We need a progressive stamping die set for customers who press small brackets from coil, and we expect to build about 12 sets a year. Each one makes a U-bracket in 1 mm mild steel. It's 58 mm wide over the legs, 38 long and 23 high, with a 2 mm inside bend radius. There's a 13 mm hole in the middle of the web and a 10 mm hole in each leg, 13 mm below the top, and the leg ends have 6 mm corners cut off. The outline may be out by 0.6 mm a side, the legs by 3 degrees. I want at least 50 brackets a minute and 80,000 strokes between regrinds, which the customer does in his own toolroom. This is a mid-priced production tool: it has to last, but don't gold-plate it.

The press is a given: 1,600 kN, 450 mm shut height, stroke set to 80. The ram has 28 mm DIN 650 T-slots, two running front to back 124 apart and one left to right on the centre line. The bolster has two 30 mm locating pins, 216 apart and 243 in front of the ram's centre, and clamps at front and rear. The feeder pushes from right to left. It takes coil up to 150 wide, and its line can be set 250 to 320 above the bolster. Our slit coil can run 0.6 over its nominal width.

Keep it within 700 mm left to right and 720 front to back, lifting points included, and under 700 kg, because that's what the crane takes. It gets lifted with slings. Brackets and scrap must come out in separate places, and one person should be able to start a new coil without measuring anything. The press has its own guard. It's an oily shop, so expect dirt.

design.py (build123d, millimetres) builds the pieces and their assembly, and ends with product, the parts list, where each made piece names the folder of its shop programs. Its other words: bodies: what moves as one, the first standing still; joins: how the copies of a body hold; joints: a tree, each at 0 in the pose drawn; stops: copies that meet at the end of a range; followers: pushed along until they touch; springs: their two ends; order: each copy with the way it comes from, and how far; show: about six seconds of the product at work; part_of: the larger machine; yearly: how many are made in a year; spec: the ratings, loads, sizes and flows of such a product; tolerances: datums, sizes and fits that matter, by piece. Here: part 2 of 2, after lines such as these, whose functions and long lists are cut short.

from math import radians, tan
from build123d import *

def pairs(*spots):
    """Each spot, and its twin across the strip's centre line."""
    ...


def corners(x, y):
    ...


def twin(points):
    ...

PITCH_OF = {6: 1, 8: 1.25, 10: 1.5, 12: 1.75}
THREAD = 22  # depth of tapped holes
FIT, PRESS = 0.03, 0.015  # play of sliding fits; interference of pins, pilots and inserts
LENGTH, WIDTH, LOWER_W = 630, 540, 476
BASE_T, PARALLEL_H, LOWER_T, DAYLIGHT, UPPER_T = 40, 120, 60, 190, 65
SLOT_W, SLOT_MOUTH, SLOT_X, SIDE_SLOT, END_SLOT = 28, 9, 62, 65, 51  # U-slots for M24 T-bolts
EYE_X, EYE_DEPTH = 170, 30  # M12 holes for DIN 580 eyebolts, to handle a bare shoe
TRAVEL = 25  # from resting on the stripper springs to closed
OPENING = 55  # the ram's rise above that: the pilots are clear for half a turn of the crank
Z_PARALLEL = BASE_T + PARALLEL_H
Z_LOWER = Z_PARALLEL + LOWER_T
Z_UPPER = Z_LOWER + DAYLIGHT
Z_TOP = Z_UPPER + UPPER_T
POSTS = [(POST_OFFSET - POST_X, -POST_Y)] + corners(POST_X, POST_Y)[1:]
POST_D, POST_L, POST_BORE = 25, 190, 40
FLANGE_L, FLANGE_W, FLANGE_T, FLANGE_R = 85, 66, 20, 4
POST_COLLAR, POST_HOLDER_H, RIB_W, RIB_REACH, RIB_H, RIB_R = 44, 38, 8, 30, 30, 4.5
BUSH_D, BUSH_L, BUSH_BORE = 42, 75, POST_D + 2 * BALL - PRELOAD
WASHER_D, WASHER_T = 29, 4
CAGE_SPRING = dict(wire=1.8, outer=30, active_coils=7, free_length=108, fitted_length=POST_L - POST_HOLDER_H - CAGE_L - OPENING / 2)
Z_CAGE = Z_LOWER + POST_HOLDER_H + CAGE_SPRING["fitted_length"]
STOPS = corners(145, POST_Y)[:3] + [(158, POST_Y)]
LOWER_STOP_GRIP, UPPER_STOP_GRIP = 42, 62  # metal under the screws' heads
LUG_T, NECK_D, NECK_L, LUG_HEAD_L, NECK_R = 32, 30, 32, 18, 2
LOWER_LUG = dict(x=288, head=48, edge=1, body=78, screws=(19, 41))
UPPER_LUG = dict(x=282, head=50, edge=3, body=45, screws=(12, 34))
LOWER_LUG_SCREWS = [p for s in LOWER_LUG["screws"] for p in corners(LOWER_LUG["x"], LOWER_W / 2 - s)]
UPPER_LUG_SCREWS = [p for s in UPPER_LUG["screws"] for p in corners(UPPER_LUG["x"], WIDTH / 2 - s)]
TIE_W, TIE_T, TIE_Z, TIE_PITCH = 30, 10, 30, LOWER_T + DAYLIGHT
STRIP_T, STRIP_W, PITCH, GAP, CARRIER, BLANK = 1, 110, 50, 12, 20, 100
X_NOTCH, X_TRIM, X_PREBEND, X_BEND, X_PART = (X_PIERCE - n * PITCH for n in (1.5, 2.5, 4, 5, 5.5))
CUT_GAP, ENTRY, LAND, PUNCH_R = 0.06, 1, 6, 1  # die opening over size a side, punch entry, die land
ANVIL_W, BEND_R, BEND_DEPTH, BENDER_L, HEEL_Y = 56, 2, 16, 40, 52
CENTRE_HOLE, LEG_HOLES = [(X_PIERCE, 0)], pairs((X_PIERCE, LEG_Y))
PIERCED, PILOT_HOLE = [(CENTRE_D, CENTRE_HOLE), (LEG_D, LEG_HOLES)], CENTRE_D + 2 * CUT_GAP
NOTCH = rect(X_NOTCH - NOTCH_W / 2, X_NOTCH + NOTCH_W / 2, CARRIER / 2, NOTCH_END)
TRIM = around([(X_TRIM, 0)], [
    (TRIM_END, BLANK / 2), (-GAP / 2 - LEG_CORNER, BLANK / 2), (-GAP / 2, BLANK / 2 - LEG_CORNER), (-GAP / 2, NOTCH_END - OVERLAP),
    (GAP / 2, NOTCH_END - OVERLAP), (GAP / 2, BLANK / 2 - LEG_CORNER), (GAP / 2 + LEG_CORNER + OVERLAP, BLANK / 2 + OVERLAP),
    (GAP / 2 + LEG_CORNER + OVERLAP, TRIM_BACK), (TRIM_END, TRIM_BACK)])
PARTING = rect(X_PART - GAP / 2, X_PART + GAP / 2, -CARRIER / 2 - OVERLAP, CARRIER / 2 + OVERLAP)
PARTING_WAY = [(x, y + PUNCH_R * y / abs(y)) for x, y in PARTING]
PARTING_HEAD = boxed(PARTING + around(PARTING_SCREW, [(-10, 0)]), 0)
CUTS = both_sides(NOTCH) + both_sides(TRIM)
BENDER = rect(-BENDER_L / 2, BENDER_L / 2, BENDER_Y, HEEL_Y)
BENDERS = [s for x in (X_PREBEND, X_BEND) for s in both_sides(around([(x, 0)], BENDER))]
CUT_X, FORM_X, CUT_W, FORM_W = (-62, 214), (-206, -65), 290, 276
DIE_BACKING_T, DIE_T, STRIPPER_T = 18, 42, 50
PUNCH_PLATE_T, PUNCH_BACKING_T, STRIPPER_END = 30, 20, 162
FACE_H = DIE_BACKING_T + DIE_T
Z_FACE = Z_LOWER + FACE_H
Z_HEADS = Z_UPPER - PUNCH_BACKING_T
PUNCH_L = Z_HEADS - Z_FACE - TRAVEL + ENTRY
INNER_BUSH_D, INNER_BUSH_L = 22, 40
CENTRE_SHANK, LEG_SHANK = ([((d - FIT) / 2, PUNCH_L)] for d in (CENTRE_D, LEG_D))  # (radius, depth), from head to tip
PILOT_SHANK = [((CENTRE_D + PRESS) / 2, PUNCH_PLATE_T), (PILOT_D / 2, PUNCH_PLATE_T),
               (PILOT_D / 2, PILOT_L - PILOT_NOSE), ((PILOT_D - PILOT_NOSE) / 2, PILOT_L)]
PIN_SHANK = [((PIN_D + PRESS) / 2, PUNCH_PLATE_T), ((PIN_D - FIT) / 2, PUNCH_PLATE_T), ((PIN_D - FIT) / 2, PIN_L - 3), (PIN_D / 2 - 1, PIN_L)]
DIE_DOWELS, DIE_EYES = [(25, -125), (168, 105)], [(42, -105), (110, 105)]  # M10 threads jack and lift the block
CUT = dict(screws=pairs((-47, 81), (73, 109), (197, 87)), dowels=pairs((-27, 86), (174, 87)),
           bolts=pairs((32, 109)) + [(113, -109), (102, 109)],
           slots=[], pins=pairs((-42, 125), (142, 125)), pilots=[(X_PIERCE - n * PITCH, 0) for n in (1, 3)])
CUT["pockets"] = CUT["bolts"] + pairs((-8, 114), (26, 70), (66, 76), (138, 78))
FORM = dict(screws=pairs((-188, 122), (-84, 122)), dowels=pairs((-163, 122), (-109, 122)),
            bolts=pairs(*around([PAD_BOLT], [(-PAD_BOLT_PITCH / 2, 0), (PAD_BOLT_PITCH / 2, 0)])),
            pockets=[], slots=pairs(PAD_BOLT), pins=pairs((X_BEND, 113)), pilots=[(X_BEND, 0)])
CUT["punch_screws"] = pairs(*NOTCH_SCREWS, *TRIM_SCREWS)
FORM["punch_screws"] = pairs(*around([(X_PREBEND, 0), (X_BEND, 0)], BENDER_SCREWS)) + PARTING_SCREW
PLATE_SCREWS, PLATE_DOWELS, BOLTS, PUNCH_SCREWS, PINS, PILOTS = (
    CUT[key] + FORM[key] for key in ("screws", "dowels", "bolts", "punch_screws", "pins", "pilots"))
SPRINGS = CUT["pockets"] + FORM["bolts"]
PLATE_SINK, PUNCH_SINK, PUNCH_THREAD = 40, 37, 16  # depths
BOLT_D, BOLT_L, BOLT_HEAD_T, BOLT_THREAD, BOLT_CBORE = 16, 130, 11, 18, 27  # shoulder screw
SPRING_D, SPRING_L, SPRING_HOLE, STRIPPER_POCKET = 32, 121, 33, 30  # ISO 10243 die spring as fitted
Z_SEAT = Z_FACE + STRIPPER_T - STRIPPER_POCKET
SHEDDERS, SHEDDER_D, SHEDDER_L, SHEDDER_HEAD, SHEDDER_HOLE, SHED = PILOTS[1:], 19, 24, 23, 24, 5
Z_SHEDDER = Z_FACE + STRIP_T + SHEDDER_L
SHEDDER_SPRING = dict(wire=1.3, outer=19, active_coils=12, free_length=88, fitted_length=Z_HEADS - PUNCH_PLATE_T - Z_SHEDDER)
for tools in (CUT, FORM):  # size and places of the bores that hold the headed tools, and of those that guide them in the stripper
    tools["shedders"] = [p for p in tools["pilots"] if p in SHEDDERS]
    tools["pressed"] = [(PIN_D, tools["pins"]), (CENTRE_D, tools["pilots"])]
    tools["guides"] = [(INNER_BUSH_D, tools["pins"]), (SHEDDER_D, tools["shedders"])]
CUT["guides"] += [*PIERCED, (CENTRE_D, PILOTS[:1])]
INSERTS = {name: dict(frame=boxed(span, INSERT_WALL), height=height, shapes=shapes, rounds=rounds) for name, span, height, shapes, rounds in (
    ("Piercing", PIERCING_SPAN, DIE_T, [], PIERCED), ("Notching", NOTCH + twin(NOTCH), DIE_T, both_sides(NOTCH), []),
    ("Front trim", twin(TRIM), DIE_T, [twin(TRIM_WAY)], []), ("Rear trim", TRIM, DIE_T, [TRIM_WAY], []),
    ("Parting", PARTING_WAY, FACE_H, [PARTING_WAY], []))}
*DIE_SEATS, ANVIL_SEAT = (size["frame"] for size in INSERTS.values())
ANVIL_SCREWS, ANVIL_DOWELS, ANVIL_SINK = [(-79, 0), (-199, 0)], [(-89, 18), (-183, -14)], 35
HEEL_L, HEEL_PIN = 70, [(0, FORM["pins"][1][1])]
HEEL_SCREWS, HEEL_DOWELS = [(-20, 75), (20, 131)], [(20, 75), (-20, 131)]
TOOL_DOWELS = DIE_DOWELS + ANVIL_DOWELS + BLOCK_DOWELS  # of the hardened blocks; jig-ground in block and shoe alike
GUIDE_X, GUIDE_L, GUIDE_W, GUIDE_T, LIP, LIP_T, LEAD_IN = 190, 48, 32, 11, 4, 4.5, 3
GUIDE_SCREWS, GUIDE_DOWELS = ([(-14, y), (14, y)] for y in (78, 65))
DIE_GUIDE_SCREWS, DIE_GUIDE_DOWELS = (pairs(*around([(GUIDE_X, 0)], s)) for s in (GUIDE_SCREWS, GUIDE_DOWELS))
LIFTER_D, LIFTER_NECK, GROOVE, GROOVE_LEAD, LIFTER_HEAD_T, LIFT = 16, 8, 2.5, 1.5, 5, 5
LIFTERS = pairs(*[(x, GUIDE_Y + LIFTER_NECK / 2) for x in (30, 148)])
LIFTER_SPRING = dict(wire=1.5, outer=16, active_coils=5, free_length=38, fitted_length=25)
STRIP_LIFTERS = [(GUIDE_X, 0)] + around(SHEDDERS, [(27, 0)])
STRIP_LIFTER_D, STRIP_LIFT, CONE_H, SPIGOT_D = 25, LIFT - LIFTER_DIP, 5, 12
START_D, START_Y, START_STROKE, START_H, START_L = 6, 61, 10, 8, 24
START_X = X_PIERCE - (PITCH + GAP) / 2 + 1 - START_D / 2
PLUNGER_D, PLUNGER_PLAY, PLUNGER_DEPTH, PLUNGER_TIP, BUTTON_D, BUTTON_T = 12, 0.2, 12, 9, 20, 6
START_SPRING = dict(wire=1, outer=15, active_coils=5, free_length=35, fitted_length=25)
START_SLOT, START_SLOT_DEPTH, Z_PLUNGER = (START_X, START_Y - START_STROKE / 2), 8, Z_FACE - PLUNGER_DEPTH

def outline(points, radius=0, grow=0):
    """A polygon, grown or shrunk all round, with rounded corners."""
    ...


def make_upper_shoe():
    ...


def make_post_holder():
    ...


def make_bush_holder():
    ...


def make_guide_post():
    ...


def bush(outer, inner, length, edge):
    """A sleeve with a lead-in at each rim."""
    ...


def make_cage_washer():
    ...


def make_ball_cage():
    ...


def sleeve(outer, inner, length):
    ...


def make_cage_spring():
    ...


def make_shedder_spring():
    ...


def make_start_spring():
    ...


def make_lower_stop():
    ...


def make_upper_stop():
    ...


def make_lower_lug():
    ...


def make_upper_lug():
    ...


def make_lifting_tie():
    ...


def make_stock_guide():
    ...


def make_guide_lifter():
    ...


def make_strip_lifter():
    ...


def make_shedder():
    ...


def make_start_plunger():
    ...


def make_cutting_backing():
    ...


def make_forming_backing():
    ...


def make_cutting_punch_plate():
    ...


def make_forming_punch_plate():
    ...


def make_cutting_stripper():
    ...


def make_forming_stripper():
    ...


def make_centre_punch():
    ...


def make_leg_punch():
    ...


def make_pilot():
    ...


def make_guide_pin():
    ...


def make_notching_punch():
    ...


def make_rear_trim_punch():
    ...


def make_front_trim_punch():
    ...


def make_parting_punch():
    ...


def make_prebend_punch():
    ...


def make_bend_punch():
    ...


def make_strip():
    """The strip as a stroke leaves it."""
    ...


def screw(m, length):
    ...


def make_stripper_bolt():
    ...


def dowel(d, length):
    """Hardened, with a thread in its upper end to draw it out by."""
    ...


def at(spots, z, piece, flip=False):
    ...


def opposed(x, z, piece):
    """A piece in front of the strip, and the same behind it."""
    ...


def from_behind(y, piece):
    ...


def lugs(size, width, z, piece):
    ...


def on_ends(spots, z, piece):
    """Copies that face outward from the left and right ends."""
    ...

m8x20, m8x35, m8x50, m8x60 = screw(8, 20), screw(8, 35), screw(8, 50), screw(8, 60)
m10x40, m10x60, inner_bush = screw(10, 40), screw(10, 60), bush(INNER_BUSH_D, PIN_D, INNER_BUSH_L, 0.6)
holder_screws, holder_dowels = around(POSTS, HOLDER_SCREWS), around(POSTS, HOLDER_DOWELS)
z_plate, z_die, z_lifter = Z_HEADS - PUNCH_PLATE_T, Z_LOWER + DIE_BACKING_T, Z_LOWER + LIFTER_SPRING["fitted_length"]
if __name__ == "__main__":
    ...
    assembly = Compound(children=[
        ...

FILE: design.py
        *at(LIFTERS, z_lifter, make_guide_lifter()),  # Guide lifter
        *at(STRIP_LIFTERS, z_lifter, make_strip_lifter()),  # Strip lifter
        from_behind(CUT_W / 2, make_start_spring()),  # Start spring-1
        from_behind(START_Y - PLUNGER_TIP, make_start_plunger()),  # Start plunger-1
        Location((START_X, START_Y, Z_FACE + START_H - START_L)) * dowel(START_D, START_L),  # Start pin-1
        *opposed(GUIDE_X, Z_FACE, make_stock_guide()),  # Stock guide
        *at(DIE_GUIDE_SCREWS, Z_FACE + GUIDE_T, screw(6, 80)),  # Guide screw
        *at(DIE_GUIDE_DOWELS, Z_FACE + GUIDE_T - 24, dowel(6, 24)),  # Guide dowel
        Location((0, 0, Z_FACE)) * make_strip(),  # Strip-1
        *at(POSTS, Z_LOWER, make_post_holder()),  # Post holder
        *at(POSTS, Z_LOWER, make_guide_post()),  # Guide post
        *at(holder_screws, Z_LOWER + FLANGE_T, m8x35),  # Post holder screw
        *at(holder_dowels, Z_LOWER - 20, dowel(6, 40)),  # Post holder dowel
        *at(POSTS, Z_LOWER + POST_HOLDER_H, make_cage_spring()),  # Cage spring
        *at(POSTS, Z_CAGE, make_ball_cage()),  # Ball cage
        *at(POSTS, Z_LOWER + POST_L, make_cage_washer()),  # Cage washer
        *at(POSTS, Z_LOWER + POST_L + WASHER_T, m8x20),  # Washer screw
        *at(STOPS, Z_LOWER, make_lower_stop()),  # Lower stop
        *at(STOPS, Z_LOWER + LOWER_STOP_GRIP, m8x60),  # Lower stop screw
        *lugs(LOWER_LUG, LOWER_W, Z_LOWER + LUG_T / 2, make_lower_lug()),  # Lower lug
        *at(LOWER_LUG_SCREWS, Z_LOWER + LUG_T, m8x50),  # Lower lug screw
        *on_ends([(-LENGTH / 2, 0), (LENGTH / 2, 0)], Z_PARALLEL + TIE_Z, make_lifting_tie()),  # Lifting tie
        *on_ends(corners(LENGTH / 2 + TIE_T, TIE_PITCH / 2), Z_PARALLEL + TIE_Z, screw(10, 30)),  # Tie screw
        Location((0, 0, Z_UPPER)) * make_upper_shoe(),  # Upper shoe-1
        *at(POSTS, Z_UPPER, make_bush_holder(), flip=True),  # Bush holder
        *at(POSTS, Z_UPPER, bush(BUSH_D, BUSH_BORE, BUSH_L, 1), flip=True),  # Guide bush
        *at(holder_screws, Z_UPPER - FLANGE_T, m8x35, flip=True),  # Bush holder screw
        *at(holder_dowels, Z_UPPER - FLANGE_T, dowel(6, 40)),  # Bush holder dowel
        *at(STOPS, Z_UPPER, make_upper_stop(), flip=True),  # Upper stop
        *at(STOPS, Z_UPPER - UPPER_STOP_GRIP, screw(8, 80), flip=True),  # Upper stop screw
        *lugs(UPPER_LUG, WIDTH, Z_UPPER - LUG_T / 2, make_upper_lug()),  # Upper lug
        *at(UPPER_LUG_SCREWS, Z_UPPER - LUG_T, m8x50, flip=True),  # Upper lug screw
        Location((0, 0, Z_HEADS)) * make_cutting_backing(),  # Cutting backing-1
        Location((0, 0, Z_HEADS)) * make_forming_backing(),  # Forming backing-1
        Location((0, 0, z_plate)) * make_cutting_punch_plate(),  # Cutting punch plate-1
        Location((0, 0, z_plate)) * make_forming_punch_plate(),  # Forming punch plate-1
        *at(PLATE_SCREWS, Z_TOP - PLATE_SINK, m8x60),  # Plate screw
        *at(PLATE_DOWELS, z_plate + 5, dowel(8, 70)),  # Plate dowel
        *at(CENTRE_HOLE, Z_HEADS, make_centre_punch()),  # Centre punch
        *at(LEG_HOLES, Z_HEADS, make_leg_punch()),  # Leg punch
        *at(PILOTS, Z_HEADS, make_pilot()),  # Pilot
        *at(PINS, Z_HEADS, make_guide_pin()),  # Guide pin
        *[Location((x, 0, Z_HEADS), (0, 0, turn)) * make_notching_punch() for x, turn in ((2 * X_NOTCH, 180), (0, 0))],  # Notching punch
        Location((0, 0, Z_HEADS)) * make_front_trim_punch(),  # Front trim punch-1
        Location((0, 0, Z_HEADS)) * make_rear_trim_punch(),  # Rear trim punch-1
        *opposed(X_PREBEND, Z_HEADS, make_prebend_punch()),  # Prebend punch
        *opposed(X_BEND, Z_HEADS, make_bend_punch()),  # Bend punch
        Location((0, 0, Z_HEADS)) * make_parting_punch(),  # Parting punch-1
        *at(PUNCH_SCREWS, Z_TOP - PUNCH_SINK, screw(6, 60)),  # Punch screw
        *at(SPRINGS, Z_SEAT, sleeve(SPRING_D - 0.5, BOLT_D + 0.5, SPRING_L)),  # Stripper spring
        Location((0, 0, Z_FACE)) * make_cutting_stripper(),  # Cutting stripper-1
        Location((0, 0, Z_FACE)) * make_forming_stripper(),  # Forming stripper-1
        *at(PINS, Z_FACE + (STRIPPER_T - INNER_BUSH_L) / 2, inner_bush),  # Stripper bush
        *at(SHEDDERS, Z_SHEDDER, make_shedder()),  # Shedder
        *at(SHEDDERS, Z_SHEDDER, make_shedder_spring()),  # Shedder spring
        *at(BOLTS, Z_SEAT + BOLT_L, make_stripper_bolt()),  # Stripper bolt
    ])


def copies(name, last, first=1):
    return [f"{name}-{n}" for n in range(first, last + 1)]


def made(name, material, finish="steel"):
    return name, {"folder": name.lower().replace(" ", "_"), "material": material, "finish": finish}


def bought(size, *names, **more):
    return [(name, {"bought": size, "finish": BLACK if "ISO4762" in size else "steel", **more}) for name in names]


def dowels(size, *names):
    return bought(f"dowel pin ISO 8735 {size}, hardened, m6", *names, material=BALL_STEEL)


def put(names, way=1, travel=100):
    return {"put": names, "from": [0, 0, way], "travel": travel}


def pressed(name, hosts):
    return [[f"{name}-{n}", host, "press"] for n, group in enumerate(hosts, 1) for host in group]


def slide(name, on, moves, spot, z, span, **more):
    return {"name": name, "type": "slide", "on": on, "moves": moves, "at": [*spot, z], "axis": [0, 0, 1], "range": span, **more}


def spring(copy, spot, lower, upper, z, length):
    return {"copy": copy, "from": [lower, [*spot, z]], "to": [upper, [*spot, z + length]]}


def toolroom(z, rounds=(), shapes=(), grow=0, bored=(), end=LENGTH, faces=()):
    """Tolerances at level z, short of the plate's end: of rounds, shapes and faces that are ground or cut by wire, and of bored holes."""
    bores = [{"at": [*spot, z], "d": d, "size": size, "position": zone}
             for holes_of, size, zone in ((rounds, "H6", 0.016), (bored, "H7", 0.036)) for d, spots in holes_of for spot in spots]
    middles = [edge @ 0.5 for points in shapes for edge in outline(points, 0, grow).edges()]
    flanks = [{"at": [x, y, z], "place": 0.01} for x, y in [(p.X, p.Y) for p in middles if p.X < end] + list(faces)]
    return {"general": "ISO 2768-fH", "features": bores + flanks}


def ground(*seats):
    """Tolerances of a round piece: the radius and depth of each diameter that fits."""
    return {"general": "ISO 2768-fH", "features": [{"at": [0, 0, -depth], "d": 2 * r, "size": "h5"} for r, depth in seats]}


S235, C45, O1, D2, BALL_STEEL = "mild steel S235", "steel C45", "tool steel O1", "tool steel D2", "bearing steel 100Cr6"
RED, DULL_RED, DARK, BLACK = "#c0281e paint", "#7a2c2c paint", "#55565a steel", "blackened steel"
FOUR = range(1, 5)
CUT_TOOLS = copies("Guide pin", 4) + copies("Pilot", 2) + ["Centre punch-1"] + copies("Leg punch", 2)
CUT_PUNCHES = copies("Notching punch", 2) + ["Front trim punch-1", "Rear trim punch-1"]
FORM_TOOLS = copies("Guide pin", 6, 5) + ["Pilot-3"]
FORM_PUNCHES = copies("Prebend punch", 2) + copies("Bend punch", 2) + ["Parting punch-1"]
*DIE_INSERTS, ANVIL_INSERT = (f"{name} insert-1" for name in INSERTS)
UPPER_FITTINGS = copies("Upper stop", 4) + copies("Upper lug", 4)
UPPER_SCREWS = copies("Bush holder screw", 16) + copies("Upper stop screw", 4) + copies("Upper lug screw", 8)
TOP_SCREWS = copies("Plate screw", 10) + copies("Punch screw", 15)
UPPER_DOWELS = copies("Bush holder dowel", 8) + copies("Plate dowel", 8)
POST_SET, BUSH_SET = "ball guide post 25 x 190 in its holder", "ball guide bush 31 x 75 in its holder"
SHEDDER_HOMES = [(1, "stripper", "Cutting stripper-1"), (2, "pad", "Forming stripper-1")]
LIFTER_HOMES = [(1, "Die block-1"), (2, "Die block-1"), (3, "Anvil-1")]
OPEN = {"ram": OPENING}
STROKE = [(LIFT, 0.2), (OPENING, 0.8), (LIFT, 0.8), (0, 0.2), (-TRAVEL, 0.5), (0, 0.5)]

product = {
    "name": "Four-pillar progressive stamping die",
    "yearly": 12,
    "part_of": "power press",
    "pieces": dict([
        made("Clamping plate", S235, DARK), made("Parallel", S235), made("Middle parallel", S235),
        made("Lower shoe", S235), made("Upper shoe", S235),
        *[made(f"{name} spring", "spring steel") for name in ("Cage", "Lifter", "Shedder", "Start")],
        made("Lower stop", C45, RED), made("Upper stop", C45, RED), made("Lower lug", C45, DULL_RED), made("Upper lug", C45, DULL_RED),
        made("Lifting tie", S235, RED),
        made("Die backing", O1, DARK), made("Die block", O1, DARK), made("Anvil", D2), made("Heel block", O1),
        *[made(f"{name} insert", D2) for name in INSERTS],
        made("Stock guide", O1), made("Guide lifter", O1), made("Strip lifter", O1), made("Start plunger", C45),
        made("Cutting backing", O1), made("Forming backing", O1), made("Cutting punch plate", C45), made("Forming punch plate", C45),
        made("Cutting stripper", O1, DARK), made("Forming stripper", O1), made("Shedder", "phosphor bronze", "bronze"),
        made("Centre punch", D2), made("Leg punch", D2), made("Pilot", O1), made("Guide pin", O1),
        made("Notching punch", D2), made("Front trim punch", D2), made("Rear trim punch", D2),
        made("Prebend punch", D2), made("Bend punch", D2), made("Parting punch", D2),
        *bought(POST_SET, "Post holder", material="cast iron", finish=BLACK), *bought(BUSH_SET, "Bush holder", material="cast iron", finish=BLACK),
        *bought(POST_SET, "Guide post", material=BALL_STEEL,
                threads=[{"male": False, "d": 8, "pitch": PITCH_OF[8], "from": [0, 0, POST_L], "to": [0, 0, POST_L - THREAD]}]),
        *bought(BUSH_SET, "Guide bush", material=BALL_STEEL),
        *bought("ball cage 25 x 31 x 60, brass with steel balls", "Ball cage", material="brass C360", finish="brass"),
        *bought("cage stop washer for a 25 post", "Cage washer", material=C45, finish=BLACK),
        *bought("guide bush 16 x 22 x 40, self-lubricating bronze", "Die bush", "Stripper bush", material="phosphor bronze", finish="bronze"),
        *bought("die spring ISO 10243 medium, 32 x 127 free, 44.8 N/mm", "Stripper spring", material="spring steel", finish="blue paint"),
        *bought("stripper bolt (shoulder screw) 16 x 130, M12", "Stripper bolt", material="alloy steel 42CrMo4", finish=BLACK,
                threads=[{"male": True, "d": 12, "pitch": PITCH_OF[12], "from": [0, 0, -BOLT_L], "to": [0, 0, -BOLT_L - BOLT_THREAD]}]),
        *bought("coil strip 110 x 1", "Strip", material="steel DC01", prop=True),
        *bought("ISO4762 M10x40", "Base screw", "Anvil screw"), *bought("ISO4762 M10x60", "Shoe screw", "Die screw"),
        *bought("ISO4762 M10x30", "Tie screw"),
        *bought("ISO4762 M8x20", "Washer screw"), *bought("ISO4762 M8x35", "Post holder screw", "Bush holder screw"),
        *bought("ISO4762 M8x50", "Lower lug screw", "Upper lug screw"), *bought("ISO4762 M8x60", "Lower stop screw", "Plate screw"),
        *bought("ISO4762 M8x80", "Upper stop screw"), *bought("ISO4762 M6x60", "Punch screw"), *bought("ISO4762 M6x80", "Guide screw"),
        *dowels("10x40", "Parallel dowel"), *dowels("10x50", "Block dowel"), *dowels("10x70", "Die dowel"), *dowels("8x70", "Plate dowel"),
        *dowels("6x40", "Post holder dowel", "Bush holder dowel"), *dowels("6x24", "Guide dowel", "Start pin")]),
    "bodies": {
        "lower": ["Clamping plate-1"],
        "upper": ["Upper shoe-1", "Cutting backing-1", "Forming backing-1", "Cutting punch plate-1", "Forming punch plate-1",
                  *CUT_TOOLS, *CUT_PUNCHES, *FORM_TOOLS, *FORM_PUNCHES, *UPPER_FITTINGS, *UPPER_SCREWS, *TOP_SCREWS, *UPPER_DOWELS,
                  *copies("Bush holder", 4), *copies("Guide bush", 4), *copies("Stripper spring", 16), *copies("Shedder spring", 2)],
        "stripper": ["Cutting stripper-1", *copies("Stripper bolt", 4), *copies("Stripper bush", 4)],
        "pad": ["Forming stripper-1", *copies("Stripper bolt", 8, 5), *copies("Stripper bush", 6, 5)],
        **{f"cage {n}": [f"Ball cage-{n}"] for n in FOUR},
        **{f"lifter {n}": [f"Guide lifter-{n}"] + ["Strip-1"] * (n == 1) for n in FOUR},
        **{f"strip lifter {n}": [f"Strip lifter-{n}"] for n, _ in LIFTER_HOMES},
        **{f"shedder {n}": [f"Shedder-{n}"] for n, *_ in SHEDDER_HOMES},
        "start": ["Start plunger-1", "Start pin-1"]},
    "joins": [  # stripper bolts and washer screws also have thread locker
        *pressed("Guide pin", 4 * [["Cutting punch plate-1"]] + 2 * [["Forming punch plate-1"]]),
        *pressed("Pilot", 2 * [["Cutting punch plate-1"]] + [["Forming punch plate-1"]]),
        *[[name, "Die block-1", "press"] for name in DIE_INSERTS], [ANVIL_INSERT, "Anvil-1", "press"],
        *pressed("Die bush", 4 * [["Die block-1"]] + [["Heel block-1"], ["Heel block-2"]]),
        *pressed("Stripper bush", 4 * [["Cutting stripper-1"]] + 2 * [["Forming stripper-1"]]),
        *pressed("Start pin", [["Start plunger-1"]]),
        *pressed("Guide post", [[f"Post holder-{n}"] for n in FOUR]), *pressed("Guide bush", [[f"Bush holder-{n}"] for n in FOUR]),
        *pressed("Parallel dowel", [[plate, f"Parallel-{n}"] for plate in ("Clamping plate-1", "Lower shoe-1") for n in (1, 1, 2, 2)]),
        *pressed("Die dowel", 2 * [["Lower shoe-1", "Die block-1"]]),
        *pressed("Block dowel", [["Lower shoe-1", block] for block in ("Anvil-1", "Heel block-1", "Heel block-2") for _ in range(2)]),
        *pressed("Guide dowel", [["Die block-1", f"Stock guide-{n}"] for n in (1, 2, 1, 2)]),
        *pressed("Post holder dowel", [["Lower shoe-1", f"Post holder-{n}"] for n in FOUR for _ in range(2)]),
        *pressed("Bush holder dowel", [["Upper shoe-1", f"Bush holder-{n}"] for n in FOUR for _ in range(2)]),
        *pressed("Plate dowel", [["Upper shoe-1", f"{kind} punch plate-1"] for kind in ("Cutting", "Forming") for _ in FOUR])],
    "joints": [
        slide("ram", "lower", "upper", POSTS[0], Z_UPPER, [-TRAVEL, OPENING], comes_out=True),
        slide("stripper", "upper", "stripper", CUT["pins"][0], Z_SEAT, [0, TRAVEL]),
        slide("pad", "upper", "pad", FORM["pins"][0], Z_SEAT, [0, TRAVEL]),
        *[slide(f"cage {n}", "lower", f"cage {n}", p, Z_CAGE, [-TRAVEL / 2, OPENING / 2], holds_by=[f"Ball cage-{n}", f"Guide bush-{n}"])
          for n, p in enumerate(POSTS, 1)],
        *[slide(f"lifter {n}", "lower", f"lifter {n}", p, Z_FACE, [0, LIFT]) for n, p in enumerate(LIFTERS, 1)],
        # Strip lifters and shedders bear on the strip, and spring out as the die opens
        *[slide(f"strip lifter {n}", "lower", f"strip lifter {n}", p, Z_FACE, [0, STRIP_LIFT], after=OPEN) for n, p in enumerate(STRIP_LIFTERS, 1)],
        *[slide(f"shedder {n}", body, f"shedder {n}", SHEDDERS[n - 1], Z_SHEDDER, [-SHED, 0], after=OPEN) for n, body, _ in SHEDDER_HOMES],
        slide("start", "lower", "start", (START_X, START_Y), Z_PLUNGER, [0, START_STROKE], axis=[0, -1, 0], after=OPEN)],
    "stops": [
        {"joint": "ram", "at": -TRAVEL, "between": ["Upper stop-1", "Lower stop-1"]},
        {"joint": "stripper", "at": 0, "between": ["Stripper bolt-1", "Upper shoe-1"]},
        {"joint": "pad", "at": 0, "between": ["Stripper bolt-5", "Upper shoe-1"]},
        *[{"joint": f"cage {n}", "at": OPENING / 2, "between": [f"Ball cage-{n}", f"Cage washer-{n}"]} for n in FOUR],
        *[{"joint": f"lifter {n}", "at": LIFT, "between": [f"Guide lifter-{n}", "Die block-1"]} for n in FOUR],
        *[{"joint": f"strip lifter {n}", "at": STRIP_LIFT, "between": [f"Strip lifter-{n}", block]} for n, block in LIFTER_HOMES],
        *[{"joint": f"shedder {n}", "at": -SHED, "between": [f"Shedder-{n}", plate]} for n, _, plate in SHEDDER_HOMES],
        *[{"joint": "start", "at": end, "between": ["Start pin-1", "Die block-1"]} for end in (0, START_STROKE)]],
    "followers": [  # with strip in the die, the strippers land on it 0.03 before they reach the blocks
        {"joint": "stripper", "between": ["Cutting stripper-1", "Die block-1"], "toward": -1},
        {"joint": "pad", "between": ["Forming stripper-1", "Heel block-1"], "toward": -1},
        *[{"joint": f"lifter {n}", "between": [f"Guide lifter-{n}", "Cutting stripper-1"], "toward": 1} for n in FOUR]],
    "springs": [
        *[spring(f"Stripper spring-{n}", p, "pad" if p in FORM["bolts"] else "stripper", "upper", Z_SEAT, SPRING_L) for n, p in enumerate(SPRINGS, 1)],
        *[spring(f"Cage spring-{n}", p, "lower", f"cage {n}", Z_LOWER + POST_HOLDER_H, CAGE_SPRING["fitted_length"]) for n, p in enumerate(POSTS, 1)],
        *[spring(f"Lifter spring-{n}", p, "lower", f"lifter {n}" if p in LIFTERS else f"strip lifter {n - 4}", Z_LOWER, LIFTER_SPRING["fitted_length"])
          for n, p in enumerate(LIFTERS + STRIP_LIFTERS, 1)],
        *[spring(f"Shedder spring-{n}", p, f"shedder {n}", "upper", Z_SHEDDER, SHEDDER_SPRING["fitted_length"]) for n, p in enumerate(SHEDDERS, 1)],
        {"copy": "Start spring-1", "from": ["lower", [START_X, CUT_W / 2, Z_PLUNGER]],
         "to": ["start", [START_X, CUT_W / 2 + START_SPRING["fitted_length"], Z_PLUNGER]]}],
    "order": [
        {"put": ["Clamping plate-1"]}, put(copies("Parallel", 2) + ["Middle parallel-1"]), put(copies("Base screw", 6), -1),
        put(copies("Parallel dowel", 4), -1), put(["Lower shoe-1"]), put(copies("Shoe screw", 6)), put(copies("Parallel dowel", 8, 5)),
        put(["Die backing-1"] + copies("Heel block", 2)), put(copies("Lifter spring", 7) + copies("Die bush", 6, 5)),
        {"group": "die", "steps": [{"put": ["Die block-1"]}, put(DIE_INSERTS + copies("Die bush", 4)),
                                   put(copies("Guide lifter", 4) + copies("Strip lifter", 2), -1)]}, put(["@die"]),
        {"group": "anvil", "steps": [{"put": ["Anvil-1"]}, put([ANVIL_INSERT]), put(["Strip lifter-3"], -1)]}, put(["@anvil"]),
        put(copies("Die dowel", 2) + copies("Block dowel", 6) + copies("Die screw", 10) + copies("Anvil screw", 2)),
        *[{"put": [name], "from": [0, 1, 0], "travel": 130} for name in ("Start spring-1", "Start plunger-1")], put(["Start pin-1"]),
        put(copies("Stock guide", 2)), put(copies("Guide dowel", 4) + copies("Guide screw", 4)),
        {"put": ["Strip-1"], "from": [-1, 0, 0], "travel": LENGTH},
        *[put([f"Post holder-{n}", f"Guide post-{n}"]) for n in FOUR], put(copies("Lower stop", 4) + copies("Lower lug", 4)),
        put(copies("Post holder screw", 16) + copies("Lower stop screw", 4) + copies("Lower lug screw", 8)), put(copies("Post holder dowel", 8)),
        *[{"put": names, "from": [way, 0, 0], "travel": 100} for way, names in (
            (-1, ["Lifting tie-1"]), (1, ["Lifting tie-2"]), (-1, copies("Tie screw", 2)), (1, copies("Tie screw", 4, 3)))],
        put(copies("Cage spring", 4), 1, POST_L), put(copies("Ball cage", 4)), put(copies("Cage washer", 4)), put(copies("Washer screw", 4)),
        {"group": "upper half", "steps": [
            {"put": ["Upper shoe-1"]},
            {"group": "cutting", "steps": [{"put": ["Cutting punch plate-1"]}, put(CUT_TOOLS + CUT_PUNCHES, 1, 130), put(["Cutting backing-1"])]},
            put(["@cutting"], -1),
            {"group": "forming", "steps": [{"put": ["Forming punch plate-1"]}, put(FORM_TOOLS + FORM_PUNCHES, 1, 130), put(["Forming backing-1"])]},
            put(["@forming"], -1), put(TOP_SCREWS, 1, 130),
            put(copies("Stripper spring", 16) + copies("Shedder spring", 2), -1, 160), put(copies("Shedder", 2), -1),
            {"group": "stripper", "steps": [{"put": ["Cutting stripper-1"]}, put(copies("Stripper bush", 4))]}, put(["@stripper"], -1),
            {"group": "pad", "steps": [{"put": ["Forming stripper-1"]}, put(copies("Stripper bush", 6, 5))]}, put(["@pad"], -1),
            put(copies("Stripper bolt", 8), 1, 200),
            *[put([f"Bush holder-{n}", f"Guide bush-{n}"], -1) for n in FOUR], put(UPPER_FITTINGS, -1), put(UPPER_SCREWS, -1)]},
        # The posts centre the bush holders, and the inner pins the punch plates; only then are these tightened, reamed and dowelled
        put(["@upper half"], 1, 160), put(UPPER_DOWELS, 1, 130)],
    "spec": {
        "size": [LENGTH + 2 * (TIE_T + 10), WIDTH + 2 * (NECK_L + LUG_HEAD_L), Z_TOP], "grams": 618000,
        "mates": [["Upper shoe-1", "M12", [EYE_X, -WIDTH / 2, Z_UPPER + UPPER_T / 2], [0, -1, 0]],
                  ["Lower shoe-1", "M12", [EYE_X, -LOWER_W / 2, Z_PARALLEL + LOWER_T / 2], [0, -1, 0]],
                  ["Upper shoe-1", "U-slot 28", [SLOT_X, SIDE_SLOT - WIDTH / 2, Z_TOP], [0, 0, 1]]],
        "work": [{"drive": "ram", "by": "motor", "out": "stripper", "travel": TRAVEL, "newtons": 16700, "rated": 1600000}],
        "loads": [{"on": "Die block-1", "newtons": 125000, "way": [0, 0, -1], "at": [X_NOTCH - PITCH / 2, 0, Z_FACE]},
                  {"on": "Anvil-1", "newtons": 35000, "way": [0, 0, -1], "at": [X_BEND, 0, Z_FACE]},
                  {"on": "Upper lug-1", "newtons": 3940, "way": [0, 0, 1], "at": [-UPPER_LUG["x"], -WIDTH / 2 - NECK_L / 2, Z_UPPER - LUG_T / 2]},
                  {"on": "Lower lug-1", "newtons": 2300, "way": [0, 0, 1], "at": [-LOWER_LUG["x"], -LOWER_W / 2 - NECK_L / 2, Z_LOWER + LUG_T / 2]}]},
    "tolerances": {
        "Lower shoe": toolroom(LOWER_T - 10, [(10, TOOL_DOWELS)]),
        "Die block": toolroom(DIE_T - 3, [(INNER_BUSH_D, CUT["pins"]), (PILOT_HOLE, CUT["pilots"]), (10, DIE_DOWELS), (6, DIE_GUIDE_DOWELS)], DIE_SEATS),
        "Anvil": toolroom(FACE_H - 10, [(PILOT_HOLE, FORM["pilots"]), (10, ANVIL_DOWELS)], [ANVIL_SEAT], faces=pairs((X_BEND, ANVIL_W / 2))),
        **{f"{name} insert": toolroom(size["height"] - LAND / 2, [(d + 2 * CUT_GAP, spots) for d, spots in size["rounds"]], size["shapes"], CUT_GAP,
                                      faces=[(p.X, p.Y) for p in (edge @ 0.5 for edge in outline(size["frame"], 0, PRESS / 2).edges())])
           for name, size in INSERTS.items()},
        "Heel block": toolroom(FACE_H / 2, [(INNER_BUSH_D, HEEL_PIN), (10, HEEL_DOWELS)], faces=[(0, HEEL_Y + FIT)]),
        "Stock guide": toolroom(GUIDE_T / 2, [(6, GUIDE_DOWELS)]),
        "Cutting punch plate": toolroom(PUNCH_PLATE_T / 2, CUT["pressed"], CUTS, bored=PIERCED),
        "Forming punch plate": toolroom(PUNCH_PLATE_T / 2, FORM["pressed"], [PARTING_HEAD] + BENDERS, end=FORM_X[1] - 1),
        "Cutting stripper": toolroom(10, CUT["guides"], CUTS),
        "Forming stripper": toolroom(10, FORM["guides"], [PARTING_WAY]),
        **{f"{name} punch": toolroom(-PUNCH_L / 2, (), [points], -FIT / 2) for name, points in (
            ("Notching", NOTCH), ("Rear trim", TRIM), ("Front trim", twin(TRIM)), ("Parting", PARTING), ("Prebend", BENDER), ("Bend", BENDER))},
        **{name: ground((shank[0][0], PUNCH_L / 2)) for name, shank in (("Centre punch", CENTRE_SHANK), ("Leg punch", LEG_SHANK))},
        **{name: ground((shank[0][0], PUNCH_PLATE_T / 2), (shank[1][0], PUNCH_L)) for name, shank in (("Pilot", PILOT_SHANK), ("Guide pin", PIN_SHANK))},
        "together": [["Clamping plate", "Parallel"], ["Lower shoe", "Parallel"],
                     ["Upper shoe", "Cutting punch plate"], ["Upper shoe", "Forming punch plate"]]},
    "show": [{"move": {"ram": to, **{f"cage {n}": to / 2 for n in FOUR}, **{f"strip lifter {n}": STRIP_LIFT * (to > 0) for n, _ in LIFTER_HOMES},
                       **{f"shedder {n}": -SHED * (to > LIFT) for n, *_ in SHEDDER_HOMES}}, "seconds": seconds, "steady": True}
             for to, seconds in 2 * STROKE],
}
